**Kick-off: line-following car kit**

School and hobby distributors want a soldering kit that pupils build into a small car, which then follows a dark line by itself. We plan 100,000 kits a year. The distributors reopen prices every spring, so a packed kit without cells must cost us no more than 2.60 dollars.

What it has to do:

- Pupils from ten years up build it with a soldering iron and ordinary hand tools. They need no computer, and a teacher can trace every signal with a meter.
- It follows a black line 15 to 20 mm wide on white paper, indoors, in changing room light. A 2 m loop takes no more than 30 s.
- It runs on 3 V from AA cells (IEC LR6, 13.7 to 14.5 mm across, up to 50.5 mm long) and draws 0.8 W while following.
- A solder bridge on the electronics must not overheat the wires.
- The built car goes back into its carton, 120 x 95 x 55 mm inside, and weighs no more than 170 g with cells.
- It survives a sideways shove of 10 N on the rim of a wheel.
- Distributors can have their own emblem on the wheels in lots of 2,000, with no tooling charge.
- We will also sell the drive units loose. They therefore need the hobby trade's two 3 mm mounting holes, 17.5 mm apart, on a line 20.6 mm from the output shaft.

We mould small plastic parts and run an electronics bench. Our presses take parts up to 80 mm long, and we will not buy a larger one for this kit.

---

**What the track, the carton and a pupil's hand ask for**

At the 170 g limit the car weighs 1.67 N. With the cells over the axle and the motors ahead of it, I put the centre of mass about 18 mm ahead of the axle. A skid 64.2 mm ahead then carries 18/64.2 = 28 %, or 0.47 N. At a friction of 0.3 it drags with 0.14 N, which asks 0.14 N x 19.25 mm = 0.0027 N m of one driving wheel. The hard cases are a wheel held by a finger and the 10 N shove.

**1. Steering that a meter can follow**

Two photoresistors look at the paper 20 mm apart, and a dual comparator weighs one against the other. It switches one motor on at a time, so the side that sees the line stops. A programmed controller would steer more smoothly, but a meter cannot show its decisions. Room light falls on both sensors alike, and two trimmers balance them.

The price is speed, because the car advances at half the wheel's speed. A 38.5 mm wheel at 100 rpm runs at 0.20 m/s, so the car makes about 0.10 m/s unloaded. Much faster would overshoot. The car pivots on a wheel 76 mm from the driven one, and the sensors, 62 mm ahead, swing at about 0.16 m/s. That is 5 mm in the 30 ms or so that a photoresistor takes.

**2. A chassis longer than the presses take**

The circuit board is the chassis: FR4, 104 x 72 x 1.6 mm. A moulded chassis of that length exceeds 80 mm. A separate 3 mm acrylic plate of the same outline adds about 22 g and takes the car from 153 to 175 g, over the limit. Between the wheels the board narrows to 57.2 mm.

**3. Where two cells fit**

Side by side between the gear cases, the cells and their holder need 31.2 mm in a lane of 20.2 mm. That widens the car from 85.2 to 96.2 mm, and the carton has 95. So they lie crosswise on top of the board, over the axle, where they load the tyres. The thickest cell then tops out at 50 mm.

**4. Motors that lie along the car**

Motors across the car lose. Two 28 mm motors end to end, with 13.7 mm of shaft and wheel outside each case, leave under 6 mm for each gear train. So each size 130 motor lies lengthwise, and its pinion drives a crown gear.

- The ratio is 24/8 x 36/9 x 30/15 x 30/15 = 48, which brings 4,800 rpm down to 100.
- All spur stages have module 0.5 and centres 11.25 mm apart, so two axes carry every gear but the motor pinion.
- I estimate 0.0015 N m at the stalled motor and 0.04 N m at the wheel, against the 0.0027 needed. Both are to be tested.
- Without losses, the last pinion's tooth carries 0.0015 x 24 / 0.00375 = 9.6 N. Over 2.8 mm of width, at a form factor of 0.29, that is 24 MPa. Twice that torque, the most that 3 V, 0.5 A and 4,800 rpm allow, gives 47 MPa, still under acetal's yield of about 60.
- The motor pinion holds on the plain shaft by its fit alone, so its 1.95 mm bore is held to 1.91 to 1.975. Whether the tightest, stretched 4.7 %, splits with time is to be tested; if so, the lower limit must rise.

The left drive is the right one turned half a turn about its long axis, so one set of moulds serves both.

**5. A shove on the wheel**

The output gear is moulded in one with its shaft. Its 7 mm journal runs in the outer shell. A 2 mm steel axle, pressed 7.6 mm into the gear, runs in the inner shell, and the bearings span 18 mm.

Ten newtons at the rim make 193 N mm, or 11 N at each bearing. The axle sees at most 11 N x 12.4 mm, about 170 MPa. An inward push passes through the second gear to a boss in the inner shell, and the end of a 20 mm axle keeps 0.45 mm of room. An axle at the top of its length tolerance, 20.5 mm, can just touch.

**6. Wheels with a distributor's emblem**

Each wheel is three laser-cut acrylic discs: 37 mm, 34.2 mm and 37 mm. The middle one forms the floor of a groove for a stock 25 x 2.5 silicone O-ring. A moulded wheel would need a new insert for each emblem, while the laser needs only a file. One screw clamps the stack against a full ring on the journal, and the shaft's flats carry the torque.

**7. A skid from stock hardware**

An M5 x 30 bolt with a nut and a cap nut slides in every direction. A ball caster does the same job but adds a special part to a 2.60 dollar kit.

**8. Cells, wires and solder bridges**

- The holder takes LR6 cells from 13.7 to 14.5 mm. Conical springs press on the minus ends with about 5.5 N: (6.5 − 2.6) mm x 1.4 N/mm.
- Two supply leads start at the holder's right end, the plus lead at the fuse, and pass through a 3 mm hole in the board to pads underneath.
- The motor wires end in the open lane between the gear cases, where an iron still reaches.
- A 1.1 A resettable fuse holds, even in a warm room, the 0.5 + 0.06 + 0.02 = 0.58 A of a stall, as only one motor runs at a time. It is soldered through the holder's right end straight to the plus tag, so no lead lies ahead of it. It gets hot when it trips and therefore stands 1 mm off the wall.
- A diode across each motor takes its switching spike.
- A latching switch breaks the minus lead.

**Making**

- Board: etched, drilled and routed, with copper underneath only. The through-hole parts stand on top, except the sensors and floor LEDs, which hang below. The diodes, which the model leaves out, lie on the copper side.
- Shells and holder: moulded ABS, with draft on the walls. Slides form the holder's ends.
- Gears: moulded acetal, each with a flat face to stand on.
- Strap: moulded clear TPU.
- Discs: laser-cut acrylic.
- Solder tags and link: stamped 0.2 mm brass, tinned.
- Tape pads: die-cut foam.
- Bought: motors, pins, screws, O-rings, springs, rivets, skid hardware and all electronic parts.

**Assembly and service**

1. Solder the board's upper parts, roughly from low to tall.
2. Solder the minus lead to its tag and rivet the contacts into the holder. Then solder the fuse to the plus tag and the plus lead to the fuse, under shrink sleeves that the model leaves out. All this is done in our shop; the pupil tapes the holder on and connects it.
3. Fit the skid, then solder the sensors and floor LEDs from below.
4. Build each gear motor in our shop, lying on its inner shell: front pin, crown gear, motor, second and third gears, output gear with its axle, outer shell, two screws, strap.
5. Add discs, hub screw and tyre on the bench, so that the driver's thrust never loads the tape.
6. Tape the gear motors under the board and solder their wires.
7. Plug in the comparator, fit the cells and set the trimmers on the track.

Cells, comparator and tyres change without an iron. A gear motor needs its wires unsoldered and a new tape pad.

**Check against the brief**

- Cost: not costed; the parts list must be priced against the 2.60 dollars before release. The board as chassis, the bolt skid and the single drive design serve it.
- Building by pupils: to be tested.
- Signals traceable, no computer: met; every soldered joint on the board lies clear of the gear cases, within a probe's reach.
- Line of 15 to 20 mm, changing light: to be tested.
- 2 m in 30 s: about 20 s unloaded; to be tested under load.
- 3 V from LR6 cells: met; the longest, 50.5 mm, leaves its spring 2.4 mm. The thickest cell needs an estimated 19 N to push in, which a child should try.
- 0.8 W: about 0.15 A for one motor, 0.06 A for three LEDs and 0.02 A for the transistor's base make 0.23 A, or 0.7 W; to be tested.
- Solder bridges: to be tested. A bridge between the two supply pads, 4 mm apart, shorts the cells, and a fuse on the board would lie behind it. At the holder the fuse carries that short too: roughly 3 V / 0.6 ohm = 5 A, and it trips above 2.2 A. The test must also show how hot the tripped fuse gets, because fingers can reach it. Such fuses run at around 100 °C when tripped, so it needs a guard, which isn't in the model yet.
- Carton: met, at 104 x 85.2 x 50 mm over the hub screws.
- Mass: 153 g by estimate, within 170; to be weighed.
- 10 N shove: to be tested. At the floor it puts about 10 x 30.5 x 6 / (33 x 18²) = 0.17 MPa on the edge of the tape, the weakest link, whose grade must still be chosen to bear it.
- Emblem: met by a change of cutting file; the standard disc is plain.
- Mounting holes: met, 3 mm wide, 17.5 mm apart and 20.6 mm from the shaft.
- 80 mm presses: met; the longest moulding is the 56 mm holder.

Other trade-offs I accept: bearing play lets a wheel lean 0.7°, and the wheel passes the board's rear wing by about 1 mm. The load on the comparator's outputs is still unsolved: the 100 ohm base resistors ask about 20 mA of them, but an LM393 is only sure to sink 6 mA. Larger resistors, or a driver stage if a stalled motor then starves, must be worked out.

design.py (build123d, millimetres) builds the pieces and their assembly, and ends with product, the parts list, where each made piece names the folder of its shop programs. Its other words: bodies: what moves as one, the first standing still; joins: how the copies of a body hold; joints: a tree, each at 0 in the pose drawn; couples: gears, screws, belts and cables; rolls: how it runs on the floor; cables: drawn only; order: each copy with the way it comes from, and how far; show: about six seconds of the product at work; along: threaded on before the wire is fixed; yearly: how many are made in a year; spec: the ratings, loads, sizes and flows of such a product; drives: what moves each axis; tolerances: datums, sizes and fits that matter, by piece. Part 1 of 2:

FILE: design.py
"""D2-1 line following car: a circuit board as chassis, two 1:48 gear motors, two AA cells and a bolt as skid."""

import math

from build123d import *


UP = (Align.CENTER, Align.CENTER, Align.MIN)
DOWN = (Align.CENTER, Align.CENTER, Align.MAX)
SIDES = (-1, 1)  # right, left; x points forward from the axle
DRAFT = 1
SLIGHT_DRAFT = 0.6  # in seats, on ribs and in bores

# Wheel
TYRE_D = 38.5
RING_BORE, RING_CORD = 25, 2.5  # the tyre as sold: an O-ring
TYRE_CORD = 2.15  # stretched by a third into its groove, where it pulls with 2.6 N
DISC_D = 37
DISC_T = 1.5
GROOVE_D, GROOVE_W = TYRE_D - 2 * TYRE_CORD, 2.5  # the middle disc: the cord lies on its rim, two thirds deep between the other two
HUB_PLAY = 0.2
HUB_GAP = 0.4  # the shaft ends that far under the outer disc, which the screw centres, so that thin sheet is clamped too
HUB_SCREW_D, HUB_SCREW_L, HUB_HOLE = 2.2, 7, 2.4  # it forms its own thread, which locks it; the shaft's flats carry the torque
HUB_PILOT, HUB_PILOT_DEPTH = 1.7, 6

# Gear case: x forward from the output shaft, z from the motor's axis toward the wheel
CASE_W = 22.4
CASE_FRONT = 26
CASE_R = 4
INNER_FACE, SEAM, OUTER_FACE = -8.7, 1.5, 10.1
CASE_WALL = 1.3
INNER_FLOOR, OUTER_FLOOR = INNER_FACE + CASE_WALL, OUTER_FACE - CASE_WALL
SOCKET_END = 38
SOCKET_FLAT = -INNER_FACE
MOTOR_PLAY = 0.05
MOUNT_X, MOUNT_PITCH, MOUNT_HOLE, MOUNT_BOSS = 20.6, 17.5, 3, 5  # TT gear motor's M3 mounting holes
SCREW_X, SCREW_PITCH, SCREW_BOSS = 23.5, 12, 4.2
CASE_SCREW_D, CASE_SCREW_L, CASE_SCREW_HEAD = 2, 14, 3.5  # JIS B1122 pan head
SCREW_SEAT = OUTER_FACE - 1.1
DOWELS = [(x, side * y) for x, y in ((-8.7, 8.7), (24.3, 9.2)) for side in SIDES]
DOWEL_D, DOWEL_L, DOWEL_POST = 1.5, 2, 3.6
SCREW_RELIEF, DOWEL_RELIEF = 3.4, 3.6  # depths of the corings from outside
TAB_L, TAB_W, TAB_T, TAB_HOLE = 5.2, 5, 3, 2.7
PEG_D, PEG_H = 4, 2
NECK_D, NECK_H = 9.6, 0.8  # round the output shaft
HOOK_TIP, HOOK_THROAT, HOOK_BACK = 30.3, 31.8, 33.3
HOOK_W, HOOK_GAP, HOOK_H = 5, 1, 2
PIN_D, PIN_L, PIN_FOOT, PIN_BOSS = 2, 18, -7.5, 4.4
PIN_EXCESS = 0.5  # ISO 2338 lets pin and axle be that much longer, and each has room for it at its free end
AXLE_FOOT = PIN_FOOT + PIN_EXCESS
PIN_GRIP = 0.03  # only keeps the front pin upright for assembly: the closed case shuts it in at each end
AXLE_L, AXLE_GRIP = 20, 0.05  # pressed to the bottom of the output gear, it turns with the wheel and runs in the inner shell's rear boss
PIN_RIB_T, PIN_RIB_H = 0.9, 5.4  # ties the axle's boss to both side walls

# Gears, 24/8 x 36/9 x 30/15 x 30/15 = 48
MODULE, PRESSURE_ANGLE, BACKLASH = 0.5, 20, 0.1
MOTOR_TEETH, CROWN_TEETH = 8, 24
CROWN_PINION_TEETH, SECOND_TEETH = 9, 36
PINION_TEETH, WHEEL_TEETH = 15, 30  # the third and the fourth stage
MOTOR_SHIFT, CROWN_SHIFT, PINION_SHIFT = 0.3, 0.4, 0.2
MOTOR_ADDENDUM, CROWN_PINION_ADDENDUM = 0.8, 0.92  # in modules: full teeth would be pointed
PIN_X = MODULE * (PINION_TEETH + WHEEL_TEETH) / 2
RUN_PLAY, END_PLAY = 0.2, 0.1
GEAR_BORE = PIN_D + RUN_PLAY
GEAR_T = 2
CROWN_Z, SECOND_Z, THIRD_Z, OUTPUT_Z = -4.2, -1.1, 3, 5.4  # the flat face of each gear
GEAR_TOP = OUTER_FLOOR - END_PLAY
CROWN_D, CROWN_T, CROWN_TOOTH_H = 14.4, 1.5, 0.95
CROWN_TOOTH = ((5.9, 1.05, 0.45), (7.1, 1.6, 0.3))  # at each end: radius, width at root and tip
OUTPUT_T = 2.8
AXLE_DEPTH = AXLE_FOOT + AXLE_L - OUTPUT_Z
MOTOR_PINION_L, PINION_END = 5, 0.8  # its closed end stops it on the shaft
PINION_GRIP = 0.05  # on the plain shaft: the bore is stretched 2.6 %
PINION_BORE_LIMITS = [-0.04, 0.025]  # the fit alone carries the drive, so the widest bore still grips
SHAFT_D, SHAFT_FLATS = 5.4, 3.7  # the wheel's seat, as on a TT gear motor
SHAFT_END = OUTER_FACE + 10
JOURNAL_D = 7  # runs in the outer shell, 18 from the far end of the axle's bearing
SHAFT_SHOULDER = SHAFT_END + HUB_GAP - GROOVE_W - DISC_T  # the journal's end, a full ring against which the hub screw clamps the discs

# Motor, size 130: z along its shaft from the front face, flats toward y
MOTOR_D, MOTOR_FLATS = 20.1, 15.1
CAN_L, CAN_WALL, MOTOR_L = 20, 0.5, 25
MOTOR_BOSS_D, MOTOR_BOSS_H = 6.1, 1.6
CAP_BOSS_D, CAP_BOSS_H, CAP_R, CAP_FLOOR = 10, 2.2, 1.5, -23.8
MOTOR_SHAFT_D, MOTOR_SHAFT_OUT, MOTOR_SHAFT_BACK = 2, 9.4, 28
CORE_D, CORE_Z, CORE_L, POLE_W = 13, -10, 9, 2
COMMUTATOR_D, BRUSH_Z, BRUSH_W, BRUSH_T = 4, -22, 2, 0.2
TAG_REACH, TAG_EYE = 8.2, 7.4
LANCE_Z, LANCE_L, LANCE_W = -12.5, 3, 1.6  # in each flat of the can
CAN_TAB_W, CAN_TAB_L, CAP_GROOVE = 4, 1.8, 0.9

# Strap
STRAP_T, STRAP_W, STRAP_RING = 0.7, 9.6, 13.4
STRAP_PULL, EYE_PULL = 0.3, 0.3  # it is that much short at the end cap and at the hooks, and presses the motor into its socket
EYE_START, EYE_W, EYE_R = 29, 12.4, 1
DIMPLE_X, DIMPLE_D, DIMPLE_DEPTH = 47.5, 3.6, 0.1
EYE_WINDOW_START, EYE_WINDOW_END, EYE_WINDOW_W = HOOK_THROAT + EYE_PULL, 35.5, 5.6

# Chassis
AXLE_Z = TYRE_D / 2
MOTOR_Y = 18.8
MOTOR_TAPE_L, MOTOR_TAPE_W, MOTOR_TAPE_T, TAPE_R = 33, 18, 1.5, 1
MOTOR_TAPE_X, MOTOR_TAPE_Y = 8.4, MOTOR_Y + (OUTER_FACE + INNER_FACE) / 2
BOARD_T = 1.6
BOARD_Z = AXLE_Z + CASE_W / 2 + MOTOR_TAPE_T - 0.1
BOARD_TOP = BOARD_Z + BOARD_T
BOARD_L, BOARD_W, WAIST_W = 104, 72, 57.2
BOARD_REAR, WING_FRONT = -31.5, -14.4
NOSE_R, EAR_R, WAIST_R, WING_R = 54, 3, 7, 2
SKID_X, SKID_HOLE = 64.2, 5.5
SKID_D, SKID_L, NUT_AF, NUT_H, CAP_NUT_H = 5, 30, 8, 4.7, 10  # M5
SKID_POINT = (3.8, 0.6)  # the chamfer at its tip: diameter, length
CAP_NUT_THREAD = CAP_NUT_H - (BOARD_TOP - SKID_L) - SKID_POINT[1]  # the nut is tightened to its thread's end
LEAD_HOLE_AT, LEAD_HOLE_D = (-17.5, -31), 3

# Cell holder: y along the cells
CELL_D, CELL_L = 14.3, 50.3
CELL_PITCH = 14.5  # the largest IEC LR6 cell
HOLDER_X, HOLDER_L, HOLDER_H = 0, 56, 13
HOLDER_WALL, HOLDER_FLOOR, HOLDER_R, HOLDER_EDGE = 1.1, 1, 4.5, 0.5
HOLDER_W = 2 * (CELL_PITCH + HOLDER_WALL)
HOLDER_TAPE_L, HOLDER_TAPE_W, HOLDER_TAPE_T = 44, 31, 1
HOLDER_Z = BOARD_TOP + HOLDER_TAPE_T
CELL_Z = HOLDER_FLOOR + CELL_D / 2
WING_FROM, WING_TO, WING_ANGLE, WING_TIP = 10, 24, 50, 0.9  # they catch the thinnest LR6 cell, 13.7; the thickest spreads them 1.8, with 19 N
WING_WINDOW = 2.8  # in the floor under each wing, so that the wall gives with it
RIB_H = 3.5
OUTLET_X, OUTLET_Z, OUTLET_D = 3.2, 3.7, 1.6
END_WALL = HOLDER_L / 2 - HOLDER_WALL
EYELET_D, EYELET_BORE, EYELET_HOLE = 3, 2.2, 3.1  # tubular rivet 3 x 0.4
EYELET_FLANGE, EYELET_FLANGE_T, EYELET_RIM, EYELET_SINK = 4.2, 0.4, 4.2, 0.2
DOME_D, DOME_H, DOME_R = 6.5, 0.5, 8  # the plus contact's head, up which the cell's nub slides
STRIP_T, STRIP_W = 0.2, 7
TAIL_L = math.hypot(CELL_PITCH / 2 - OUTLET_X, CELL_Z - OUTLET_Z)
TAIL_ANGLE = math.degrees(math.atan2(CELL_Z - OUTLET_Z, CELL_PITCH / 2 - OUTLET_X))
TAIL_W, TAIL_EYE = 3.6, 1.3
CRADLE_W, CRADLE_T, CRADLE_PLAY = 24, 0.4, 0.1  # steps on the end walls that carry the strips and keep the tags from turning
RAMP_W, RAMP_H, RAMP_Z = 3, STRIP_T, 12  # above each plus contact: it lifts the cell's nub over the strip's edge
PLUS_CONTACT = END_WALL - STRIP_T - DOME_H
SPRING_WIRE, SPRING_COILS, SPRING_FREE = 0.5, 2.5, 6.5  # 1.4 N/mm: 5.4 N as fitted, 3.9 N on the shortest LR6 cell
SPRING_EYE, SPRING_BASE, SPRING_TIP = 3.55, 6.4, 4.8  # mean diameters; the eye is riveted under the eyelet's head
SPRING_L = PLUS_CONTACT - CELL_L + END_WALL - STRIP_T

# Electronic parts
LEAD_D, LEAD_END = 0.6, BOARD_T + 1  # clipped 1 under the board
RESISTOR_L, RESISTOR_D = 5.8, 2.2
BASE_OHMS = 100
TO92_D, TO92_FLAT, TO92_H, TO92_LIFT = 4.8, 1.3, 4.6, 3.4
CAPACITOR_D, CAPACITOR_H, SLEEVE_T = 6.3, 11, 0.15
LED_D, LED_H, LED_FLANGE = 5, 8.6, 5.8
FLOOR_LED_TIP, SENSOR_FACE, SENSOR_T = 5, 6, 1.8
FLOOR_LED_DROP, SENSOR_DROP = BOARD_Z - FLOOR_LED_TIP - LED_H, BOARD_Z - SENSOR_FACE - SENSOR_T
SOCKET_W, SOCKET_H = 10.2, 4.2
CHIP_L, CHIP_W, CHIP_T, CHIP_LIFT = 9.4, 6.4, 3.3, 0.4
LEG_W, LEG_T, LEG_DEPTH = 0.5, 0.25, 2.8
SWITCH_W, SWITCH_H, SWITCH_TRAVEL, SWITCH_LATCH = 8, 8.2, 2.5, 1.5
PLUNGER_W, PLUNGER_STEP, PLUNGER_TOP = 3.6, 10.2, 13.5
TRIMMER_W, TRIMMER_SEAT, TRIMMER_D, TRIMMER_H, TRIMMER_TURN = 6.4, 5.2, 6, 7.5, 105
WIRE_D, SUPPLY_LEAD_D = 1, 1.2
FUSE_L, FUSE_W, FUSE_T, FUSE_PITCH, FUSE_LEAD_D = 14.2, 7.4, 3, 5.1, 0.8
FUSE_X, FUSE_GAP = 2.3, 1  # ahead of its lead to the plus tag, and off the holder's wall, as it gets hot when it trips
FUSE_LEAN = (TAIL_EYE - FUSE_LEAD_D) / 2 - 0.05  # that lead leans on the edge of the tag's eye

# Parts on the board: x, y and the direction from the first lead to the last
GRID = 2.54
RESISTOR_PITCH, DIP_ROWS, CAPACITOR_PITCH, SENSOR_PITCH, TRIMMER_PITCH, SWITCH_ROWS = 3 * GRID, 3 * GRID, 2.5, 3.4, 5, 5
ROW_1, ROW_2, ROW_3 = 51.8, 56, 60.2
INNER_Y, OUTER_Y = 7.3, 19.5
SENSOR_X, FLOOR_LED_X, SENSOR_Y = 61.7, 68.2, 10
RESISTORS = {
    "R3": (ROW_1, -INNER_Y, -90), "R4": (ROW_1, INNER_Y, 90),
    "R7": (ROW_2, -INNER_Y, -90), "R8": (ROW_2, INNER_Y, 90),
    "R11": (ROW_2, -OUTER_Y, -90), "R12": (ROW_2, OUTER_Y, 90),
    "R5": (ROW_3, -OUTER_Y, 90), "R6": (ROW_3, OUTER_Y, -90),
    "R9": (38.2, 0, -90), "R10": (33.2, 0, 90),
}
TRANSISTORS = {ref: (43.3, side * 6.8, 180) for ref, side in zip(("Q1", "Q2"), SIDES)}
CAPACITORS = {ref: (65.5, side * 16, 0) for ref, side in zip(("C1", "C2"), SIDES)}
RED_LEDS = {ref: (57.7, side * 31, -side * 90) for ref, side in zip(("D1", "D2"), SIDES)}
FLOOR_LEDS = {ref: (FLOOR_LED_X, side * SENSOR_Y, 180) for ref, side in zip(("D4", "D5"), SIDES)}
SENSORS = {ref: (SENSOR_X, side * SENSOR_Y, -side * 90) for ref, side in zip(("R13", "R14"), SIDES)}
TRIMMERS = {ref: (-21.8, side * 20, 90 + side * 90) for ref, side in zip(("RV1", "RV2"), SIDES)}
CHIP = (23.2, 0, -90)
SWITCH = (-27, 0, 90)
MOTOR_PAD_X, MOTOR_PLUS_Y, MOTOR_MINUS_Y, WIRE_HOLE = 10, 6.5, 2, 0.85  # in the open lane between the gear cases, where an iron reaches them
SUPPLY_PAD_X, SUPPLY_PLUS_Y, SUPPLY_MINUS_Y = -27, -33, -29  # on the underside
DIODE_X = 5


def in_row(count, pitch, y=0):
    return [((k - (count - 1) / 2) * pitch, y) for k in range(count)]


DIP_LEADS = [(side * DIP_ROWS / 2, side * y) for side in SIDES for y, _ in in_row(4, GRID)]
SWITCH_LEADS = in_row(3, GRID, -SWITCH_ROWS / 2) + in_row(3, GRID, SWITCH_ROWS / 2)
TRIMMER_LEADS = [(-TRIMMER_PITCH / 2, TRIMMER_PITCH / 2), (0, -TRIMMER_PITCH / 2), (TRIMMER_PITCH / 2, TRIMMER_PITCH / 2)]
# places, leads in the order of their numbers, hole
LAYOUT = [
    (RESISTORS, in_row(2, RESISTOR_PITCH), 0.8),
    (TRANSISTORS, in_row(3, GRID), 0.8),
    (CAPACITORS, in_row(2, CAPACITOR_PITCH), 0.8),
    (RED_LEDS | FLOOR_LEDS, in_row(2, GRID), 0.9),
    (SENSORS, in_row(2, SENSOR_PITCH), 0.8),
    (TRIMMERS, TRIMMER_LEADS, 1),
    ({"U1": CHIP}, DIP_LEADS, 0.8),
    ({"SW1": SWITCH}, SWITCH_LEADS, 0.9),
]


def polar(radius, angle, about=(0, 0)):
    return (about[0] + radius * math.cos(math.radians(angle)), about[1] + radius * math.sin(math.radians(angle)))


def on_board(place, z=BOARD_TOP):
    x, y, angle = place
    return Location((x, y, z), (0, 0, angle))


def board_outline():
    nose = (BOARD_REAR + BOARD_L - NOSE_R, 0)
    ear_angle = math.degrees(math.asin((BOARD_W / 2 - EAR_R) / (NOSE_R - EAR_R)))
    ear = polar(NOSE_R - EAR_R, ear_angle, nose)
    waist_angle = 180 - math.degrees(math.asin((WAIST_W / 2 + WAIST_R - ear[1]) / (WAIST_R + EAR_R)))
    waist_end = (polar(WAIST_R + EAR_R, waist_angle, ear)[0], WAIST_W / 2)
    ear_start, ear_end = polar(EAR_R, waist_angle, ear), polar(EAR_R, ear_angle, ear)
    with BuildSketch(mode=Mode.PRIVATE) as outline:
        with BuildLine():
            FilletPolyline((BOARD_REAR, 0), (BOARD_REAR, BOARD_W / 2), (WING_FRONT, BOARD_W / 2), (WING_FRONT, WAIST_W / 2), waist_end, radius=WING_R)
            RadiusArc(waist_end, ear_start, -WAIST_R)
            RadiusArc(ear_start, ear_end, EAR_R)
            RadiusArc(ear_end, polar(NOSE_R, 0, nose), NOSE_R)
            mirror(about=Plane.XZ)
        make_face()
    return outline.sketch


def make_board():
    with BuildPart() as board:
        extrude(board_outline(), BOARD_T, dir=(0, 0, 1))
        with Locations((SKID_X, 0)):
            Hole(SKID_HOLE / 2)
        with Locations(LEAD_HOLE_AT):
            Hole(LEAD_HOLE_D / 2)
        with Locations(*[(MOTOR_PAD_X, side * y) for side in SIDES for y in (MOTOR_PLUS_Y, MOTOR_MINUS_Y)]):
            Hole(WIRE_HOLE / 2)
        for places, leads, hole in LAYOUT:
            with Locations(*[on_board(place, 0) for place in places.values()]), Locations(*leads):
                Hole(hole / 2)
    return board.part


def make_motor_tape():
    with BuildPart() as tape:
        with BuildSketch():
            RectangleRounded(MOTOR_TAPE_L, MOTOR_TAPE_W, TAPE_R)
        extrude(amount=MOTOR_TAPE_T)
    return tape.part


def make_holder_tape():
    with BuildPart() as tape:
        with BuildSketch():
            RectangleRounded(HOLDER_TAPE_W, HOLDER_TAPE_L, TAPE_R)
        extrude(amount=HOLDER_TAPE_T)
    return tape.part


# Gear case. Each shell stands on the seam, z = 0; "axis" is the height of the motor's axis there.


def lean(height, draft=DRAFT):
    return height * math.tan(math.radians(draft))


def bore(size, length, lead_in=0.3):
    """A hole up from z = 0 with a lead-in at its foot."""
    with BuildPart(mode=Mode.PRIVATE) as pin:
        Cylinder(size / 2, length, align=UP)
        Cone(size / 2 + lead_in, size / 2, lead_in, align=UP)
    return pin.part


def drafted_block(x0, x1, width, height, draft=DRAFT, rear_radius=0):
    with BuildPart(mode=Mode.PRIVATE) as block:
        with BuildSketch() as plan:
            with Locations(((x0 + x1) / 2, 0)):
                Rectangle(x1 - x0, width)
            if rear_radius:
                fillet(plan.vertices().group_by(Axis.X)[0], rear_radius)
        extrude(amount=height, taper=draft)
    return block.part


def trough(x0, x1, radius, flat, axis):
    """A shell's share of the motor's section, round with a flat, from x0 to x1."""
    knee = (radius - lean(axis + 0.3), axis + 0.3) if axis > 0 else (radius, 0)
    shoulder = (math.sqrt(radius**2 - flat**2), axis + flat)
    with BuildPart(mode=Mode.PRIVATE) as bar:
        with BuildSketch(Plane.YZ.offset(x0)):
            with BuildLine():
                if axis > 0:
                    Line((radius, 0), knee)
                RadiusArc(knee, shoulder, -radius)
                mirror(about=Plane.YZ)
                Line(shoulder, (-shoulder[0], shoulder[1]))
                Line((-radius, 0), (radius, 0))
            make_face()
        extrude(amount=x1 - x0)
    return bar.part


def motor_room(axis):
    radius, flat = MOTOR_D / 2 + 2 * MOTOR_PLAY, MOTOR_FLATS / 2 + MOTOR_PLAY
    start, end = CASE_FRONT - lean(axis + flat, SLIGHT_DRAFT), SOCKET_END + 2
    with BuildPart(mode=Mode.PRIVATE) as room:
        add(trough(start, end, radius, flat, axis))
        add(drafted_block(start, end, 2 * CASE_W, CASE_W, SLIGHT_DRAFT), mode=Mode.INTERSECT)
    return room.part


def gear_room(depth, axis, pin_bosses):
    floor, half = depth - CASE_WALL, CASE_W / 2 - CASE_WALL
    posts = [(place, DOWEL_POST, 0) for place in DOWELS]
    posts += [((MOUNT_X, side * MOUNT_PITCH / 2), MOUNT_BOSS, 0) for side in SIDES]
    posts += [((SCREW_X, side * SCREW_PITCH / 2), SCREW_BOSS, 0) for side in SIDES]
    posts += [((x, 0), PIN_BOSS, top) for x, top in pin_bosses]
    with BuildPart(mode=Mode.PRIVATE) as room:
        add(drafted_block(-half, CASE_FRONT - CASE_WALL, 2 * half, floor, rear_radius=CASE_R - CASE_WALL))
        fillet(room.edges().group_by(Axis.Z)[-1], 0.4)
        for place, size, top in posts:
            with Locations((*place, top)):
                Cone(size / 2, size / 2 + lean(floor - top), floor - top, align=UP, mode=Mode.SUBTRACT)
    return room.part


def case_shell(depth, axis, pin_bosses=()):
    flat = axis + SOCKET_FLAT
    with BuildPart(mode=Mode.PRIVATE) as shell:
        add(drafted_block(-CASE_W / 2, CASE_FRONT, CASE_W, depth, rear_radius=CASE_R))
        fillet(shell.edges().group_by(Axis.Z)[-1].sort_by(Axis.X)[:-1], 0.4)
        socket = trough(CASE_FRONT - 1, SOCKET_END, CASE_W / 2 - 0.05, SOCKET_FLAT, axis)
        add(socket & drafted_block(0, SOCKET_END, 2 * CASE_W, CASE_W))
        add(gear_room(depth, axis, pin_bosses), mode=Mode.SUBTRACT)
        add(motor_room(axis), mode=Mode.SUBTRACT)
        saddle = MOTOR_BOSS_D / 2 + MOTOR_PLAY  # centres the motor by its boss
        add(trough(CASE_FRONT - 2, CASE_FRONT + 1, saddle + MOTOR_PLAY, saddle, axis), mode=Mode.SUBTRACT)
        # strap hook, and under its lip the window through which the core forms it
        with BuildSketch(Plane.XZ) as hook:
            Polygon((HOOK_TIP, flat + HOOK_GAP), (HOOK_THROAT, flat + HOOK_GAP), (HOOK_THROAT, flat), (HOOK_BACK, flat), (HOOK_BACK, flat + HOOK_H), (HOOK_TIP, flat + HOOK_H), align=None)
            fillet(hook.vertices().group_by(Axis.Y)[-1].sort_by(Axis.X)[-1], 1)
        extrude(amount=HOOK_W / 2, both=True)
        with Locations(((HOOK_TIP + HOOK_THROAT) / 2, 0, flat)):
            Box(HOOK_THROAT - HOOK_TIP, HOOK_W, 2, align=DOWN, mode=Mode.SUBTRACT)
        with Locations(*[(MOUNT_X, side * MOUNT_PITCH / 2) for side in SIDES]):
            Cone(MOUNT_HOLE / 2 + lean(depth, SLIGHT_DRAFT), MOUNT_HOLE / 2, depth, align=UP, mode=Mode.SUBTRACT)
    return shell.part


def make_inner_shell():
    depth, pin_floor = SEAM - INNER_FACE, SEAM - PIN_FOOT
    axle_boss, pin_boss = SEAM - SECOND_Z + END_PLAY / 2, SEAM - CROWN_Z + END_PLAY / 2
    with BuildPart() as shell:
        add(case_shell(depth, SEAM, [(0, axle_boss), (PIN_X, pin_boss)]))
        add(drafted_block(-CASE_W / 2 - TAB_L, -CASE_W / 2 + 0.5, TAB_W, TAB_T))
        with Locations((-(CASE_W + TAB_L) / 2, 0)):
            Cylinder(TAB_HOLE / 2, TAB_T, align=UP, mode=Mode.SUBTRACT)
        with BuildSketch(Plane.XZ):
            floor, root = depth - CASE_WALL, PIN_RIB_T / 2 + lean(PIN_RIB_H, SLIGHT_DRAFT)
            Polygon((-PIN_RIB_T / 2, floor - PIN_RIB_H), (PIN_RIB_T / 2, floor - PIN_RIB_H), (root, floor), (-root, floor), align=None)
        extrude(amount=(CASE_W - CASE_WALL) / 2, both=True)
        with Locations((0, 0, axle_boss)):  # the axle's bearing; its boss takes a push on the wheel, through the second gear
            add(bore(PIN_D + RUN_PLAY, pin_floor + END_PLAY - axle_boss), mode=Mode.SUBTRACT)
        with Locations((PIN_X, 0, pin_boss)):
            add(bore(PIN_D - PIN_GRIP, pin_floor - pin_boss), mode=Mode.SUBTRACT)
        with Locations(*[(SCREW_X, side * SCREW_PITCH / 2) for side in SIDES]):
            Cylinder(0.4 * CASE_SCREW_D, depth, align=UP, mode=Mode.SUBTRACT)
            Cone(CASE_SCREW_D / 2 + 0.1, CASE_SCREW_D / 2 - 0.3, 0.4, align=UP, mode=Mode.SUBTRACT)
            with Locations((0, 0, depth)):
                Cone(1.15, 1.2, SCREW_RELIEF, align=DOWN, mode=Mode.SUBTRACT)
        with Locations(*DOWELS):
            Cylinder(DOWEL_D / 2, DOWEL_L, align=DOWN)
        chamfer(shell.edges().group_by(Axis.Z)[0], 0.3)
    return shell.part


def make_outer_shell():
    depth, seat = OUTER_FACE - SEAM, SCREW_SEAT - SEAM
    with BuildPart() as shell:
        add(case_shell(depth, -SEAM))
        with Locations((0, 0, depth)):
            Cone(NECK_D / 2, NECK_D / 2 - 0.2, NECK_H, align=UP)
        with Locations((PIN_X, 0, depth)):
            Cylinder(PEG_D / 2, PEG_H, align=UP)
        chamfer(shell.edges().group_by(Axis.Z)[-1], 0.3)
        with Locations((0, 0, depth - CASE_WALL)):
            Cylinder((JOURNAL_D + RUN_PLAY) / 2, CASE_WALL + NECK_H, align=UP, mode=Mode.SUBTRACT)
            Cone(JOURNAL_D / 2 + 0.4, JOURNAL_D / 2, 0.4, align=UP, mode=Mode.SUBTRACT)
        with Locations((PIN_X, 0, depth - CASE_WALL)):  # the peg is the front pin's seat
            Cylinder(PIN_D / 2 + 0.05, PIN_FOOT + PIN_L + PIN_EXCESS + END_PLAY - OUTER_FLOOR, align=UP, mode=Mode.SUBTRACT)
            Cone(PIN_D / 2 + 0.35, PIN_D / 2, 0.35, align=UP, mode=Mode.SUBTRACT)
        with Locations(*[(SCREW_X, side * SCREW_PITCH / 2) for side in SIDES]):
            Cone(CASE_SCREW_D / 2 + 0.2, CASE_SCREW_D / 2 + 0.1, seat, align=UP, mode=Mode.SUBTRACT)
            with Locations((0, 0, seat)):
                Cylinder(CASE_SCREW_HEAD / 2 + 0.1, depth - seat, align=UP, mode=Mode.SUBTRACT)
        with Locations(*DOWELS):
            Cylinder(DOWEL_D / 2 + 0.05, DOWEL_L + 0.6, align=UP, mode=Mode.SUBTRACT)
        with Locations(*[(x, y) for x, y in DOWELS if x < 0]):  # the rear posts are cored against sink
            Cone(DOWEL_D / 2 + 0.05, DOWEL_D / 2 - 0.05, depth - CASE_WALL, align=UP, mode=Mode.SUBTRACT)
        with Locations(*[(x, y, depth) for x, y in DOWELS if x > 0]):  # the front corners are cored from outside
            Cone(0.55, 0.6, DOWEL_RELIEF, align=DOWN, mode=Mode.SUBTRACT)
    return shell.part


def strap_section(grow):
    """The strap's inner face, or a face that much further out, closed between the eyes."""
    end = CASE_FRONT + MOTOR_L - STRAP_PULL
    start = EYE_START
    half = [(start, SOCKET_FLAT + 0.1 + grow), (SOCKET_END, SOCKET_FLAT + grow), (end + grow, MOTOR_FLATS / 2 - 0.1 + grow)]
    with BuildSketch(Plane.XZ, mode=Mode.PRIVATE) as section:
        Polygon(*[(x, -z) for x, z in half], *half[::-1], align=None)
        fillet(section.vertices().group_by(Axis.X)[-1], CAP_R + grow)
    return section.sketch


def strap_dimples():
    with BuildPart(mode=Mode.PRIVATE) as dimples:
        with Locations((DIMPLE_X, 0)):
            Cylinder(DIMPLE_D / 2, CASE_W)
        extrude(strap_section(STRAP_T - DIMPLE_DEPTH), EYE_W, both=True, mode=Mode.SUBTRACT)
    return dimples.part


def make_strap():
    end = CASE_FRONT + MOTOR_L - STRAP_PULL
    half = [(EYE_START, EYE_W / 2), (SOCKET_END - 0.3, EYE_W / 2 - 0.15), (SOCKET_END - 0.3, STRAP_W / 2 + 0.25), (end + STRAP_T, STRAP_W / 2)]
    with BuildPart() as strap:
        extrude(strap_section(STRAP_T), EYE_W, both=True)
        extrude(strap_section(0), EYE_W, both=True, mode=Mode.SUBTRACT)
        with BuildSketch() as plan:
            Polygon(*[(x, -y) for x, y in half], *half[::-1], align=None)
            fillet(plan.vertices().group_by(Axis.X)[0], EYE_R)
        extrude(amount=CASE_W, both=True, mode=Mode.INTERSECT)
        with BuildSketch(Plane.YZ.offset(end)):
            Circle(STRAP_RING / 2)
        extrude(amount=STRAP_T)
        extrude(strap_section(STRAP_T), EYE_W, both=True, mode=Mode.INTERSECT)
        with BuildSketch(Plane.YZ.offset(end)):
            Circle(CAP_BOSS_D / 2 + 0.1)
        extrude(amount=STRAP_T, mode=Mode.SUBTRACT)
        with Locations(((EYE_WINDOW_START + EYE_WINDOW_END) / 2, 0)):
            Box(EYE_WINDOW_END - EYE_WINDOW_START, EYE_WINDOW_W, CASE_W, mode=Mode.SUBTRACT)
        add(strap_dimples(), mode=Mode.SUBTRACT)
    return strap.part


# Gears. Each stands on its flat face, with a tooth on +x; teeth, pin, axle and bearings are greased.


def spur(teeth, shift, addendum=1.0):
    """Involute outline; each flank is an arc through three of its points."""
    alpha, pitch = math.radians(PRESSURE_ANGLE), MODULE * teeth / 2
    base, root, tip = pitch * math.cos(alpha), pitch + MODULE * (shift - 1.25), pitch + MODULE * (shift + addendum)
    thick = MODULE * (math.pi / 2 + 2 * shift * math.tan(alpha)) - BACKLASH / 2
    foot = max(base, root)

    def flank(radius, tooth, side):
        roll = math.acos(min(1, base / radius))
        half = thick / (2 * pitch) + math.tan(alpha) - alpha - math.tan(roll) + roll
        return polar(radius, 360 * tooth / teeth + side * math.degrees(half))

    edges = []
    for k in range(teeth):
        for side in SIDES:
            edges.append(Edge.make_three_point_arc(*[flank(r, k, side) for r in (foot, (2 * foot + tip) / 3, tip)]))
            if root < foot:
                edges.append(Edge.make_line(flank(root, k, side), flank(foot, k, side)))
        edges.append(Edge.make_line(flank(tip, k, -1), flank(tip, k, 1)))
        edges.append(Edge.make_line(flank(root, k, 1), flank(root, k + 1, -1)))
    return Face(Wire(edges))


def make_motor_pinion():
    with BuildPart() as gear:
        extrude(spur(MOTOR_TEETH, MOTOR_SHIFT, MOTOR_ADDENDUM), MOTOR_PINION_L, dir=(0, 0, 1))
        with Locations(Location((0, 0, MOTOR_PINION_L), (180, 0, 0))):
            add(bore(MOTOR_SHAFT_D - PINION_GRIP, MOTOR_PINION_L - PINION_END, 0.15), mode=Mode.SUBTRACT)
    return gear.part


def make_crown_gear():
    height = THIRD_Z - END_PLAY - CROWN_Z
    with BuildPart(mode=Mode.PRIVATE) as tooth:
        for radius, root, tip in CROWN_TOOTH:
            with BuildSketch(Plane.YZ.offset(radius)):
                Polygon((-root / 2, 0), (root / 2, 0), (tip / 2, CROWN_TOOTH_H), (-tip / 2, CROWN_TOOTH_H), align=None)
        loft(ruled=True)
    with BuildPart() as gear:
        Cylinder(CROWN_D / 2, CROWN_T, align=UP)
        with Locations((0, 0, CROWN_T)), PolarLocations(0, CROWN_TEETH):
            add(tooth.part)
        extrude(spur(CROWN_PINION_TEETH, CROWN_SHIFT, CROWN_PINION_ADDENDUM), height, dir=(0, 0, 1))
        add(bore(GEAR_BORE, height), mode=Mode.SUBTRACT)
    return gear.part


def compound_gear(teeth, shift, height):
    with BuildPart(mode=Mode.PRIVATE) as gear:
        extrude(spur(teeth, shift), GEAR_T, dir=(0, 0, 1))
        extrude(spur(PINION_TEETH, PINION_SHIFT), height, dir=(0, 0, 1))
        add(bore(GEAR_BORE, height), mode=Mode.SUBTRACT)
        chamfer(gear.edges().filter_by(GeomType.CIRCLE).group_by(Axis.Z)[-1].sort_by_distance((0, 0, height))[0], 0.5)  # lead-in for what comes from above
    return gear.part


def make_second_gear():
    return compound_gear(SECOND_TEETH, -CROWN_SHIFT, OUTPUT_Z - END_PLAY - SECOND_Z)


def make_third_gear():
    return compound_gear(WHEEL_TEETH, -PINION_SHIFT, GEAR_TOP - THIRD_Z)


def two_flats(play=0.0):
    with BuildSketch(mode=Mode.PRIVATE) as section:
        Circle((SHAFT_D + play) / 2)
        Rectangle(SHAFT_FLATS + play, 2 * SHAFT_D, mode=Mode.INTERSECT)
    return section.sketch


def make_output_gear():
    collar, shoulder, end = GEAR_TOP - OUTPUT_Z, SHAFT_SHOULDER - OUTPUT_Z, SHAFT_END - OUTPUT_Z
    with BuildPart() as gear:
        extrude(spur(WHEEL_TEETH, -PINION_SHIFT), OUTPUT_T, dir=(0, 0, 1))
        Cylinder(JOURNAL_D / 2 + 1, collar, align=UP)  # thrust collar
        with Locations((0, 0, collar)):
            Cone(JOURNAL_D / 2, JOURNAL_D / 2 - lean(shoulder - collar, SLIGHT_DRAFT), shoulder - collar, align=UP)
        with BuildSketch(Plane.XY.offset(shoulder)):
            add(two_flats())
        extrude(amount=end - shoulder)
        chamfer(gear.edges().group_by(Axis.Z)[-1], 0.3)
        add(bore(PIN_D - AXLE_GRIP, AXLE_DEPTH), mode=Mode.SUBTRACT)
        with Locations(Location((0, 0, end), (180, 0, 0))):
            add(bore(HUB_PILOT, HUB_PILOT_DEPTH), mode=Mode.SUBTRACT)
    return gear.part


# Wheel


def make_outer_disc():
    with BuildPart() as disc:
        Cylinder(DISC_D / 2, DISC_T, align=UP)
        Hole(HUB_HOLE / 2)
    return disc.part


def keyed_disc(size, thickness):
    with BuildPart(mode=Mode.PRIVATE) as disc:
        Cylinder(size / 2, thickness, align=UP)
        extrude(two_flats(HUB_PLAY), thickness, mode=Mode.SUBTRACT)
    return disc.part


def make_middle_disc():
    return keyed_disc(GROOVE_D, GROOVE_W)


def make_inner_disc():
    return keyed_disc(DISC_D, DISC_T)


def make_tyre():
    with BuildPart() as tyre:  # as stretched on the wheel
        Torus((GROOVE_D + TYRE_CORD) / 2, TYRE_CORD / 2)
    return tyre.part


# Cell holder

# the end wall and the x of each cell's two poles, the front cell first
PLUS_ENDS = [(side, -side * CELL_PITCH / 2) for side in SIDES]
MINUS_ENDS = [(-side, x) for side, x in PLUS_ENDS]

# corners of the stamped strips: x, y, radius
TAG_TAPER = math.asin((STRIP_W - TAIL_W) / 2 / TAIL_L)
TAG_ENDS = [(x, STRIP_W / 2 / math.cos(TAG_TAPER) - x * math.tan(TAG_TAPER), width / 2 - 0.1) for x, width in ((-STRIP_W / 2, STRIP_W), (TAIL_L + TAIL_W / 2, TAIL_W))]
TAG_OUTLINE = [(x, -y, radius) for x, y, radius in TAG_ENDS] + TAG_ENDS[::-1]
LINK_OUTLINE = [(x * (CELL_PITCH + STRIP_W) / 2, y * STRIP_W / 2, 3) for x, y in ((-1, -1), (1, -1), (1, 1), (-1, 1))]
TAG_HOLES = [((0, 0), EYELET_HOLE), ((TAIL_L, 0), TAIL_EYE)]
LINK_HOLES = [(place, EYELET_HOLE) for place in in_row(2, CELL_PITCH)]


def strip_blank(outline, grow=0.0):
    with BuildSketch(mode=Mode.PRIVATE) as blank:
        Polygon(*[(x, y) for x, y, _ in outline], align=None)
        for x, y, radius in outline:
            fillet(blank.vertices().sort_by_distance((x, y, 0))[0], radius)
        if grow:
            offset(amount=grow)
    return blank.sketch


def wing(side, start):
    """One of the four curved clips that keep the cells down."""
    centre, seat = (side * CELL_PITCH / 2, CELL_Z), CELL_PITCH / 2
    angles = [90 - side * (90 - a) for a in (0, WING_ANGLE / 2, WING_ANGLE)]
    inner = [polar(seat, a, centre) for a in angles]
    outer = [polar(seat + wall, a, centre) for a, wall in zip(angles, (HOLDER_WALL, (HOLDER_WALL + WING_TIP) / 2, WING_TIP))]
    with BuildPart(mode=Mode.PRIVATE) as clip:
        with BuildSketch(Plane.XZ.offset(-start)):
            with BuildLine():
                ThreePointArc(*inner)
                ThreePointArc(*outer)
                Line(inner[0], outer[0])
                Line(inner[-1], outer[-1])
            make_face()
        extrude(amount=WING_TO - WING_FROM, dir=(0, 1, 0))
        with BuildSketch(Plane.XY.offset(CELL_Z)):
            with Locations((0, start + (WING_TO - WING_FROM) / 2)):
                Rectangle(2 * HOLDER_W, WING_TO - WING_FROM)
        extrude(amount=CELL_D / 2, taper=2 * DRAFT, mode=Mode.INTERSECT)
    return clip.part


def wing_window(side, start):
    """The way of the steel that rises through the floor to form a wing's underside."""
    with BuildPart(mode=Mode.PRIVATE) as blade:
        with BuildSketch(Plane.XY.offset(CELL_Z)):
            with Locations((side * (CELL_PITCH - WING_WINDOW / 2), start + (WING_TO - WING_FROM) / 2)):
                Rectangle(WING_WINDOW, WING_TO - WING_FROM)
        with BuildSketch():
            with Locations((side * (CELL_PITCH - WING_WINDOW / 2), start + (WING_TO - WING_FROM) / 2)):
                Rectangle(WING_WINDOW + 2 * lean(CELL_Z, SLIGHT_DRAFT), WING_TO - WING_FROM + 2 * lean(CELL_Z, SLIGHT_DRAFT))
        loft(ruled=True)
    return blade.part


def wall_face(z):
    """The inside of an end wall at that height, with its draft."""
    return END_WALL + lean(z - CELL_Z, SLIGHT_DRAFT)


def holder_room(inset=0.0):
    with BuildPart(mode=Mode.PRIVATE) as room:
        with BuildSketch(Plane.XY.offset(CELL_Z)):
            Rectangle(2 * CELL_PITCH, 2 * (END_WALL - inset))
        extrude(amount=HOLDER_FLOOR - CELL_Z, taper=SLIGHT_DRAFT)
    return room.part


def cradle(side, height, outline, places):
    """A step at the foot of an end wall, notched for the strips that lie at those places: x, and the turn about their rivet."""
    with BuildPart(mode=Mode.PRIVATE) as step:
        with BuildSketch(Plane.XZ.offset(-side * END_WALL)):
            with Locations((0, HOLDER_FLOOR)):
                Rectangle(CRADLE_W, height - HOLDER_FLOOR, align=(Align.CENTER, Align.MIN))
            with Locations(*[Location((x, CELL_Z), turn) for x, turn in places]):
                add(strip_blank(outline, CRADLE_PLAY), mode=Mode.SUBTRACT)
        extrude(amount=HOLDER_WALL / 2, both=True)
        add(holder_room(CRADLE_T), mode=Mode.SUBTRACT)
    return step.part


def ramp(side, x):
    foot = RAMP_Z - RAMP_H
    corners = [(wall_face(HOLDER_H), HOLDER_H), (wall_face(RAMP_Z) - RAMP_H, RAMP_Z), (wall_face(foot), foot), (END_WALL + HOLDER_WALL / 2, RAMP_Z)]
    with BuildPart(mode=Mode.PRIVATE) as wedge:
        with BuildSketch(Plane.YZ.offset(x)):
            Polygon(*[(side * y, z) for y, z in corners[::side]], align=None)
        extrude(amount=RAMP_W / 2, both=True)
    return wedge.part


def holder_end_holes(side):
    """The pins of one side core: eyelet holes with their recesses and, on the right, the outlets for the leads."""
    face = Plane((0, side * HOLDER_L / 2, 0), x_dir=(-side, 0, 0), z_dir=(0, side, 0))
    with BuildPart(mode=Mode.PRIVATE) as pins:
        with Locations(face), Locations(*in_row(2, CELL_PITCH, CELL_Z)):
            Cylinder(EYELET_HOLE / 2, HOLDER_WALL + 0.1, align=DOWN)
            Cone(EYELET_RIM / 2 + 0.1, EYELET_RIM / 2 + 0.3, EYELET_SINK, align=DOWN)
        if side < 0:
            with Locations(face), Locations(*in_row(2, 2 * OUTLET_X, OUTLET_Z)):
                Cylinder(OUTLET_D / 2, HOLDER_WALL + 0.1, align=DOWN)
    return pins.part


def make_holder():
    foot, top = HOLDER_W / 2 - lean(CELL_Z, SLIGHT_DRAFT), HOLDER_W / 2 - lean(HOLDER_H - CELL_Z)
    half = [(foot, 0), (HOLDER_W / 2, CELL_Z), (top, HOLDER_H)]
    rise = wall_face(2 * CELL_Z)
    with BuildPart() as holder:
        with BuildSketch(Plane.XZ) as end:
            Polygon(*half, *[(-x, z) for x, z in half[::-1]], align=None)
            fillet(end.vertices().group_by(Axis.Y)[-1], HOLDER_R)
        extrude(amount=HOLDER_L / 2, both=True)
        fillet(holder.edges().group_by(Axis.Y)[0] + holder.edges().group_by(Axis.Y)[-1], HOLDER_EDGE)
        add(holder_room(), mode=Mode.SUBTRACT)
        with BuildSketch(Plane.YZ):
            Polygon((-END_WALL, CELL_Z), (END_WALL, CELL_Z), (rise, 2 * CELL_Z), (-rise, 2 * CELL_Z), align=None)
        extrude(amount=HOLDER_W, both=True, mode=Mode.SUBTRACT)
        with BuildSketch(Plane.XZ):  # rib between the cells
            Polygon((-0.6, HOLDER_FLOOR), (0.6, HOLDER_FLOOR), (0.5, RIB_H), (-0.5, RIB_H), align=None)
        extrude(amount=END_WALL + 0.1, both=True)
        add(cradle(-1, OUTLET_Z, TAG_OUTLINE, [(CELL_PITCH / 2, 180 + TAIL_ANGLE), (-CELL_PITCH / 2, -TAIL_ANGLE)]))
        add(cradle(1, CELL_Z - STRIP_W / 4, LINK_OUTLINE, [(0, 0)]))
        for side, x in PLUS_ENDS:
            add(ramp(side, x))
        for side in SIDES:
            for start in (-WING_TO, WING_FROM):
                add(wing_window(side, start), mode=Mode.SUBTRACT)
                add(wing(side, start))
            add(holder_end_holes(side), mode=Mode.SUBTRACT)
        with Locations(*in_row(2, CELL_PITCH)):  # unused screw holes
            Cylinder(1.1, HOLDER_FLOOR, align=UP, mode=Mode.SUBTRACT)
    return holder.part


def contact_strip(outline, holes):
    with BuildPart(mode=Mode.PRIVATE) as strip:
        extrude(strip_blank(outline), STRIP_T)
        for place, size in holes:
            with Locations(place):
                Hole(size / 2)
    return strip.part


def make_solder_tag():
    return contact_strip(TAG_OUTLINE, TAG_HOLES)


def make_link():
    return contact_strip(LINK_OUTLINE, LINK_HOLES)


def make_spring():
    """As fitted: a flat eye for the rivet, a spiral out to the base, the conical working coils and a flat end for the cell."""
    low, high = SPRING_WIRE / 2, SPRING_L - SPRING_WIRE / 2
    # turns, then the diameter and the height at which each stretch ends
    stretches = [(0.7, SPRING_EYE, low), (0.7, SPRING_BASE, low), (SPRING_COILS, SPRING_TIP, high), (0.4, SPRING_TIP, high)]
    turn, size, z = 0, SPRING_EYE, low
    points = [(size / 2, 0, z)]
    for turns, end_size, end_z in stretches:
        count = round(20 * turns)
        points += [(*polar((size + (end_size - size) * k / count) / 2, 360 * (turn + turns * k / count)), z + (end_z - z) * k / count) for k in range(1, count + 1)]
        turn, size, z = turn + turns, end_size, end_z
    with BuildPart() as spring:
        with BuildLine() as wire:
            Spline(*points)
        with BuildSketch(Plane(wire.line @ 0, z_dir=wire.line % 0)):
            Circle(SPRING_WIRE / 2)
        sweep()
    return spring.part


def rivet_tube(grip):
    """An eyelet below its head, as set."""
    with BuildPart(mode=Mode.PRIVATE) as tube:
        Cylinder(EYELET_D / 2, grip, align=DOWN)
        with Locations((0, 0, -grip)):
            Cylinder(EYELET_RIM / 2, 0.5, align=DOWN)  # rolled over after fitting
        fillet(tube.edges().group_by(Axis.Z)[0], 0.35)
    return tube.part


def make_eyelet():
    with BuildPart() as eyelet:  # its head passes through the spring's coils and clamps the eye on the strip
        Cylinder(EYELET_FLANGE / 2, EYELET_FLANGE_T, align=UP)
        add(rivet_tube(SPRING_WIRE + STRIP_T + HOLDER_WALL - EYELET_SINK))
        Hole(EYELET_BORE / 2)
    return eyelet.part


def make_plus_contact():
    with BuildPart() as contact:
        with BuildSketch(Plane.XZ):
            with BuildLine():
                Polyline((EYELET_D / 2, DOME_H), (0, DOME_H), (0, 0), (DOME_D / 2, 0))
                RadiusArc((DOME_D / 2, 0), (EYELET_D / 2, DOME_H), -DOME_R)
            make_face()
        revolve(axis=Axis.Z)
        add(rivet_tube(STRIP_T + HOLDER_WALL - EYELET_SINK))
        Hole(EYELET_BORE / 2)
    return contact.part


def make_fuse():
    """From the outside of the holder's end wall; the lower lead goes through it to the plus tag, the upper one takes the red lead."""
    middle, inside = -FUSE_GAP - FUSE_T / 2, HOLDER_WALL + STRIP_T + 0.4
    with BuildPart() as fuse:
        with Locations((FUSE_X + FUSE_L / 2, middle, FUSE_PITCH / 2)):
            Box(FUSE_L, FUSE_T, FUSE_W)
        fillet(fuse.edges().filter_by(Axis.Y), 2)
        with BuildLine():
            FilletPolyline((0, inside), (0, middle), (FUSE_X + 1, middle), radius=1)
        with BuildSketch(Plane.XZ.offset(-inside)):
            Circle(FUSE_LEAD_D / 2)
        sweep()
        with Locations(Location((-FUSE_X, middle, FUSE_PITCH), (0, 90, 0))):
            Cylinder(FUSE_LEAD_D / 2, 2 * FUSE_X + 1, align=UP)
    return fuse.part


def make_cell():
    shoulder = CELL_L - 1.2
    with BuildPart() as cell:
        Cylinder(CELL_D / 2, shoulder, align=UP)
        fillet(cell.edges().filter_by(GeomType.CIRCLE), 0.5)
        with BuildSketch(Plane.XY, Plane.XY.offset(shoulder)):  # the seam round each end cap
            Circle(4.8)
            Circle(4.2, mode=Mode.SUBTRACT)
        extrude(amount=0.3, both=True, mode=Mode.SUBTRACT)
        Cylinder(2.55, CELL_L, align=UP)
        fillet(cell.edges().group_by(Axis.Z)[-1], 0.4)
    return cell.part


# Motor, bought as one unit


def motor_section(inset=0.0):
    with BuildSketch(mode=Mode.PRIVATE) as section:
        Circle(MOTOR_D / 2 - inset)
        Rectangle(MOTOR_D, MOTOR_FLATS - 2 * inset, mode=Mode.INTERSECT)
    return section.sketch


def can_tabs():
    """The two tabs of the can that are bent in over the end cap."""
    with BuildPart(mode=Mode.PRIVATE) as tabs:
        with BuildSketch(Plane.XY.offset(-CAN_L)):
            add(motor_section())
            add(motor_section(CAN_WALL), mode=Mode.SUBTRACT)
            Rectangle(MOTOR_D + 1, CAN_TAB_W, mode=Mode.INTERSECT)
        extrude(amount=-CAN_TAB_L)
    return tabs.part


def make_motor_can():
    with BuildPart() as can:
        extrude(motor_section(), -CAN_L)
        fillet(can.edges().group_by(Axis.Z)[-1], 0.9)
        Cylinder(MOTOR_BOSS_D / 2, MOTOR_BOSS_H, align=UP)
        with BuildSketch(Plane.XY.offset(-CAN_WALL)):
            add(motor_section(CAN_WALL))
        extrude(amount=CAN_WALL - CAN_L, mode=Mode.SUBTRACT)
        with Locations((0, 0, -CAN_WALL)):
            Cylinder(MOTOR_BOSS_D / 2 - CAN_WALL, MOTOR_BOSS_H, align=UP, mode=Mode.SUBTRACT)
        Cylinder(MOTOR_SHAFT_D / 2 + 0.5, MOTOR_BOSS_H, align=UP, mode=Mode.SUBTRACT)
        add(can_tabs())
        with Locations((0, 0, LANCE_Z)):
            Box(LANCE_W, MOTOR_D, LANCE_L, mode=Mode.SUBTRACT)
    return can.part


def make_motor_bush():
    with BuildPart() as bush:  # sintered bronze
        with Locations((0, 0, -CAN_WALL)):
            Cylinder(MOTOR_BOSS_D / 2 - CAN_WALL, MOTOR_BOSS_H, align=UP)
        Hole(MOTOR_SHAFT_D / 2 + 0.02)
    return bush.part


def make_motor_magnet():
    with BuildPart() as magnet:
        with BuildSketch(Plane.XY.offset(CORE_Z)):
            Circle(MOTOR_D / 2 - CAN_WALL)
            Circle(CORE_D / 2 + 0.4, mode=Mode.SUBTRACT)
            Rectangle(MOTOR_D, 12, align=(Align.MIN, Align.CENTER), mode=Mode.INTERSECT)
        extrude(amount=CORE_L / 2 + 1.5, both=True)
    return magnet.part


def brush_section():
    inside, top = COMMUTATOR_D / 2, MOTOR_FLATS / 2
    with BuildSketch(mode=Mode.PRIVATE) as section:
        Polygon((inside, -1.5), (inside + BRUSH_T, -1.5), (inside + BRUSH_T, top - BRUSH_T), (TAG_REACH, top - BRUSH_T), (TAG_REACH, top), (inside, top), align=None)
    return section.sketch


def make_motor_brush():
    with BuildPart() as brush:  # its outer end is the solder tag
        extrude(brush_section(), BRUSH_W / 2, both=True)
        with Locations(Location((TAG_EYE, MOTOR_FLATS / 2, 0), (90, 0, 0))):
            Cylinder(0.4, 1, mode=Mode.SUBTRACT)
    return brush.part


BRUSHES = [Location((0, 0, BRUSH_Z), (0, turn, 0)) for turn in (0, 180)]


def make_motor_cap():
    with BuildPart() as cap:
        with BuildSketch(Plane.XY.offset(-CAN_L)):
            add(motor_section())
        extrude(amount=CAN_L - MOTOR_L)
        fillet(cap.edges().group_by(Axis.Z)[0], CAP_R)
        with BuildSketch(Plane.XY.offset(-MOTOR_L)):
            Circle(CAP_BOSS_D / 2)
            with Locations((0, CAP_BOSS_D - 1.2)):
                Rectangle(CAP_BOSS_D, CAP_BOSS_D, mode=Mode.SUBTRACT)
        extrude(amount=-CAP_BOSS_H)
        fillet(cap.edges().group_by(Axis.Z)[0], 0.4)
        with BuildSketch(Plane.XY.offset(-CAN_L)):
            add(motor_section(CAN_WALL))
        extrude(amount=1.5)
        with BuildSketch(Plane.XY.offset(CAP_FLOOR)):
            add(motor_section(1.5))
        extrude(amount=MOTOR_L / 2, mode=Mode.SUBTRACT)
        Hole(MOTOR_SHAFT_D / 2 + 0.02, 2 * MOTOR_L)
        add(can_tabs(), mode=Mode.SUBTRACT)
        with Locations(*[(side * MOTOR_D / 2, 0, -CAN_L - CAN_TAB_L) for side in SIDES]):  # the way of the tool that bends the tabs
            Box(2 * CAP_GROOVE, CAN_TAB_W, MOTOR_L, align=DOWN, mode=Mode.SUBTRACT)
        for place in BRUSHES:
            extrude(place * brush_section(), BRUSH_W / 2, both=True, mode=Mode.SUBTRACT)
    return cap.part


def make_motor_rotor():
    with BuildPart() as rotor:  # shaft, three-pole core and commutator
        with Locations((0, 0, -MOTOR_SHAFT_BACK)):
            Cylinder(MOTOR_SHAFT_D / 2, MOTOR_SHAFT_BACK + MOTOR_SHAFT_OUT, align=UP)
        chamfer(rotor.edges().filter_by(GeomType.CIRCLE), 0.2)
        with BuildSketch(Plane.XY.offset(CORE_Z)):
            Circle(CORE_D / 2)
            Circle(CORE_D / 2 - 1, mode=Mode.SUBTRACT)
            with PolarLocations(CORE_D / 2, 3, start_angle=60):
                Rectangle(4, 2, mode=Mode.SUBTRACT)
            Circle(2.2)
            with PolarLocations(CORE_D / 4 - 0.2, 3):
                Rectangle(CORE_D / 2 - 0.4, POLE_W)
        extrude(amount=CORE_L / 2, both=True)
        with Locations((0, 0, -CAN_WALL - END_PLAY)):
            Cylinder(1.6, 6, align=DOWN)
        with Locations((0, 0, CAP_FLOOR + END_PLAY)):
            Cylinder(COMMUTATOR_D / 2, 5, align=UP)
    return rotor.part

def make_motor_coil():
    with BuildPart() as coil:
        with BuildSketch(Plane.YZ.offset(2.3)):
            with Locations((0, CORE_Z)):
                RectangleRounded(POLE_W + 3, CORE_L + 3, 1.5)
                Rectangle(POLE_W, CORE_L, mode=Mode.SUBTRACT)
        extrude(amount=2.4)
    return coil.part


# Standard fasteners


def pan_screw(size, length, head, height, point):
    with BuildPart(mode=Mode.PRIVATE) as screw:
        with BuildSketch(Plane.XZ):
            with BuildLine():
                Polyline((0, height), (0, -length), (point[0] / 2, -length), (size / 2, point[1] - length), (size / 2, 0), (head / 2, 0), (head / 2, 0.45 * height))
                RadiusArc((head / 2, 0.45 * height), (0.28 * head, height), -0.7 * height)
                Line((0.28 * head, height), (0, height))
            make_face()
        revolve(axis=Axis.Z)
        for plane in (Plane.XZ, Plane.YZ):  # cross recess
            with BuildSketch(plane):
                Polygon((-0.27 * head, height), (-0.08 * head, 0.35 * height), (0.08 * head, 0.35 * height), (0.27 * head, height), align=None)
            extrude(amount=0.06 * head, both=True, mode=Mode.SUBTRACT)
    return screw.part


def make_skid_bolt():
    return pan_screw(SKID_D, SKID_L, 9, 3.3, SKID_POINT)


def make_hub_screw():
    return pan_screw(HUB_SCREW_D, HUB_SCREW_L, 4.2, 1.8, (0.4, 1.8))


def make_case_screw():
    return pan_screw(CASE_SCREW_D, CASE_SCREW_L, CASE_SCREW_HEAD, 1.3, (0.4, 1.6))


def hexagon(height):
    with BuildPart(mode=Mode.PRIVATE) as blank:
        Cylinder(NUT_AF / 2 + 0.7, height, align=UP)
        chamfer(blank.edges().filter_by(GeomType.CIRCLE), 0.6)
        with BuildSketch():
            RegularPolygon(NUT_AF / 2, 6, major_radius=False)
        extrude(amount=height, mode=Mode.INTERSECT)
    return blank.part


def make_nut():
    with BuildPart() as nut:
        add(hexagon(NUT_H))
        Hole(SKID_D / 2)
    return nut.part


def domed(size, height):
    with BuildPart(mode=Mode.PRIVATE) as dome:
        Cylinder(size / 2, height - size / 2, align=UP)
        with Locations((0, 0, height - size / 2)):
            Sphere(size / 2, arc_size1=0, align=UP)
    return dome.part


def make_cap_nut():
    with BuildPart() as nut:
        add(hexagon(4))
        add(domed(7.6, CAP_NUT_H))
        with BuildSketch(Plane.XZ):  # thread, its run-out, and the core hole beyond
            Polygon((0, 0), (SKID_D / 2, 0), (SKID_D / 2, CAP_NUT_THREAD), (2.1, CAP_NUT_THREAD + 0.4), (2.1, 7.5), (0, 8.4), align=None)
        revolve(axis=Axis.Z, mode=Mode.SUBTRACT)
    return nut.part


def parallel_pin(length):
    with BuildPart(mode=Mode.PRIVATE) as pin:
        Cylinder(PIN_D / 2, length, align=UP)
        chamfer(pin.edges().filter_by(GeomType.CIRCLE), 0.2)
    return pin.part


def make_gear_pin():
    return parallel_pin(PIN_L)


def make_axle():
    return parallel_pin(AXLE_L)


# Bought electronic parts; z = 0 is the face of the board on which they are fitted.


def straight_leads(places, top=0.0):
    with BuildPart(mode=Mode.PRIVATE) as leads:
        with Locations(*[(x, y, -LEAD_END) for x, y in places]):
            Cylinder(LEAD_D / 2, LEAD_END + top, align=UP)
    return leads.part


def make_resistor():
    with BuildPart() as resistor:
        with BuildSketch(Plane.XZ.shift_origin((0, 0, RESISTOR_D / 2))) as half:
            Rectangle(RESISTOR_L, RESISTOR_D / 2, align=(Align.CENTER, Align.MIN))
            fillet(half.vertices().group_by(Axis.Y)[-1], 0.6)
            with Locations((0, RESISTOR_D / 2 + 5.85)):  # waist between the end caps
                Circle(6, mode=Mode.SUBTRACT)
        revolve(axis=Axis((0, 0, RESISTOR_D / 2), (1, 0, 0)))
    return resistor.part


def make_resistor_lead():
    with BuildPart() as lead:
        with BuildLine(Plane.XZ):
            FilletPolyline((RESISTOR_PITCH / 2, -LEAD_END), (RESISTOR_PITCH / 2, RESISTOR_D / 2), (RESISTOR_L / 2, RESISTOR_D / 2), radius=LEAD_D)
        with BuildSketch(Plane.XY.offset(-LEAD_END)), Locations((RESISTOR_PITCH / 2, 0)):
            Circle(LEAD_D / 2)
        sweep()
    return lead.part


def make_transistor():
    with BuildPart() as body:
        with BuildSketch(Plane.XY.offset(TO92_LIFT)):
            Circle(TO92_D / 2)
            with Locations((0, -TO92_FLAT - TO92_D / 2)):
                Rectangle(TO92_D, TO92_D, mode=Mode.SUBTRACT)
        extrude(amount=TO92_H)
        chamfer(body.edges().group_by(Axis.Z)[-1], 0.2)
    return body.part


def make_transistor_middle_leg():
    return straight_leads([(0, 0)], TO92_LIFT)


def make_transistor_side_leg():
    with BuildPart() as leg:  # splayed from the case's pitch to the board's
        with BuildLine(Plane.XZ):
            FilletPolyline((GRID, -LEAD_END), (GRID, 0.6), (GRID / 2, TO92_LIFT - 0.8), (GRID / 2, TO92_LIFT), radius=1)
        with BuildSketch(Plane.XY.offset(-LEAD_END)), Locations((GRID, 0)):
            Circle(LEAD_D / 2)
        sweep()
    return leg.part


def capacitor_shape(inset):
    with BuildPart(mode=Mode.PRIVATE) as can:
        with Locations((0, 0, inset)):
            Cylinder(CAPACITOR_D / 2 - inset, CAPACITOR_H - 2 * inset, align=UP)
        fillet(can.edges().filter_by(GeomType.CIRCLE), 0.5 - inset)
        with Locations((0, 0, 1.8)):  # the bead that holds the bung
            Torus(CAPACITOR_D / 2 + 0.4, 0.7 + inset, mode=Mode.SUBTRACT)
    return can.part


def make_capacitor():
    with BuildPart() as can:
        add(capacitor_shape(SLEEVE_T))
        add(straight_leads(in_row(2, CAPACITOR_PITCH), SLEEVE_T))
        with Locations((0, 0, CAPACITOR_H - SLEEVE_T)), PolarLocations(0, 2, angular_range=180):  # vent
            Box(4.6, 0.25, 0.3, mode=Mode.SUBTRACT)
    return can.part


def make_capacitor_sleeve():
    with BuildPart() as sleeve:
        add(capacitor_shape(0))
        add(capacitor_shape(SLEEVE_T), mode=Mode.SUBTRACT)
        Hole(CAPACITOR_D / 2 - 0.6, 2 * CAPACITOR_H)
    return sleeve.part


def led_lens():
    with BuildPart(mode=Mode.PRIVATE) as lens:
        Cylinder(LED_FLANGE / 2, 1, align=UP)
        with Locations((-LED_D / 2 - 1.05, 0)):  # flat at the cathode
            Box(2, LED_FLANGE, 3, mode=Mode.SUBTRACT)
        add(domed(LED_D, LED_H))
    return lens.part


def make_red_led():
    with BuildPart() as led:
        add(led_lens())
        add(straight_leads(in_row(2, GRID)))
    return led.part
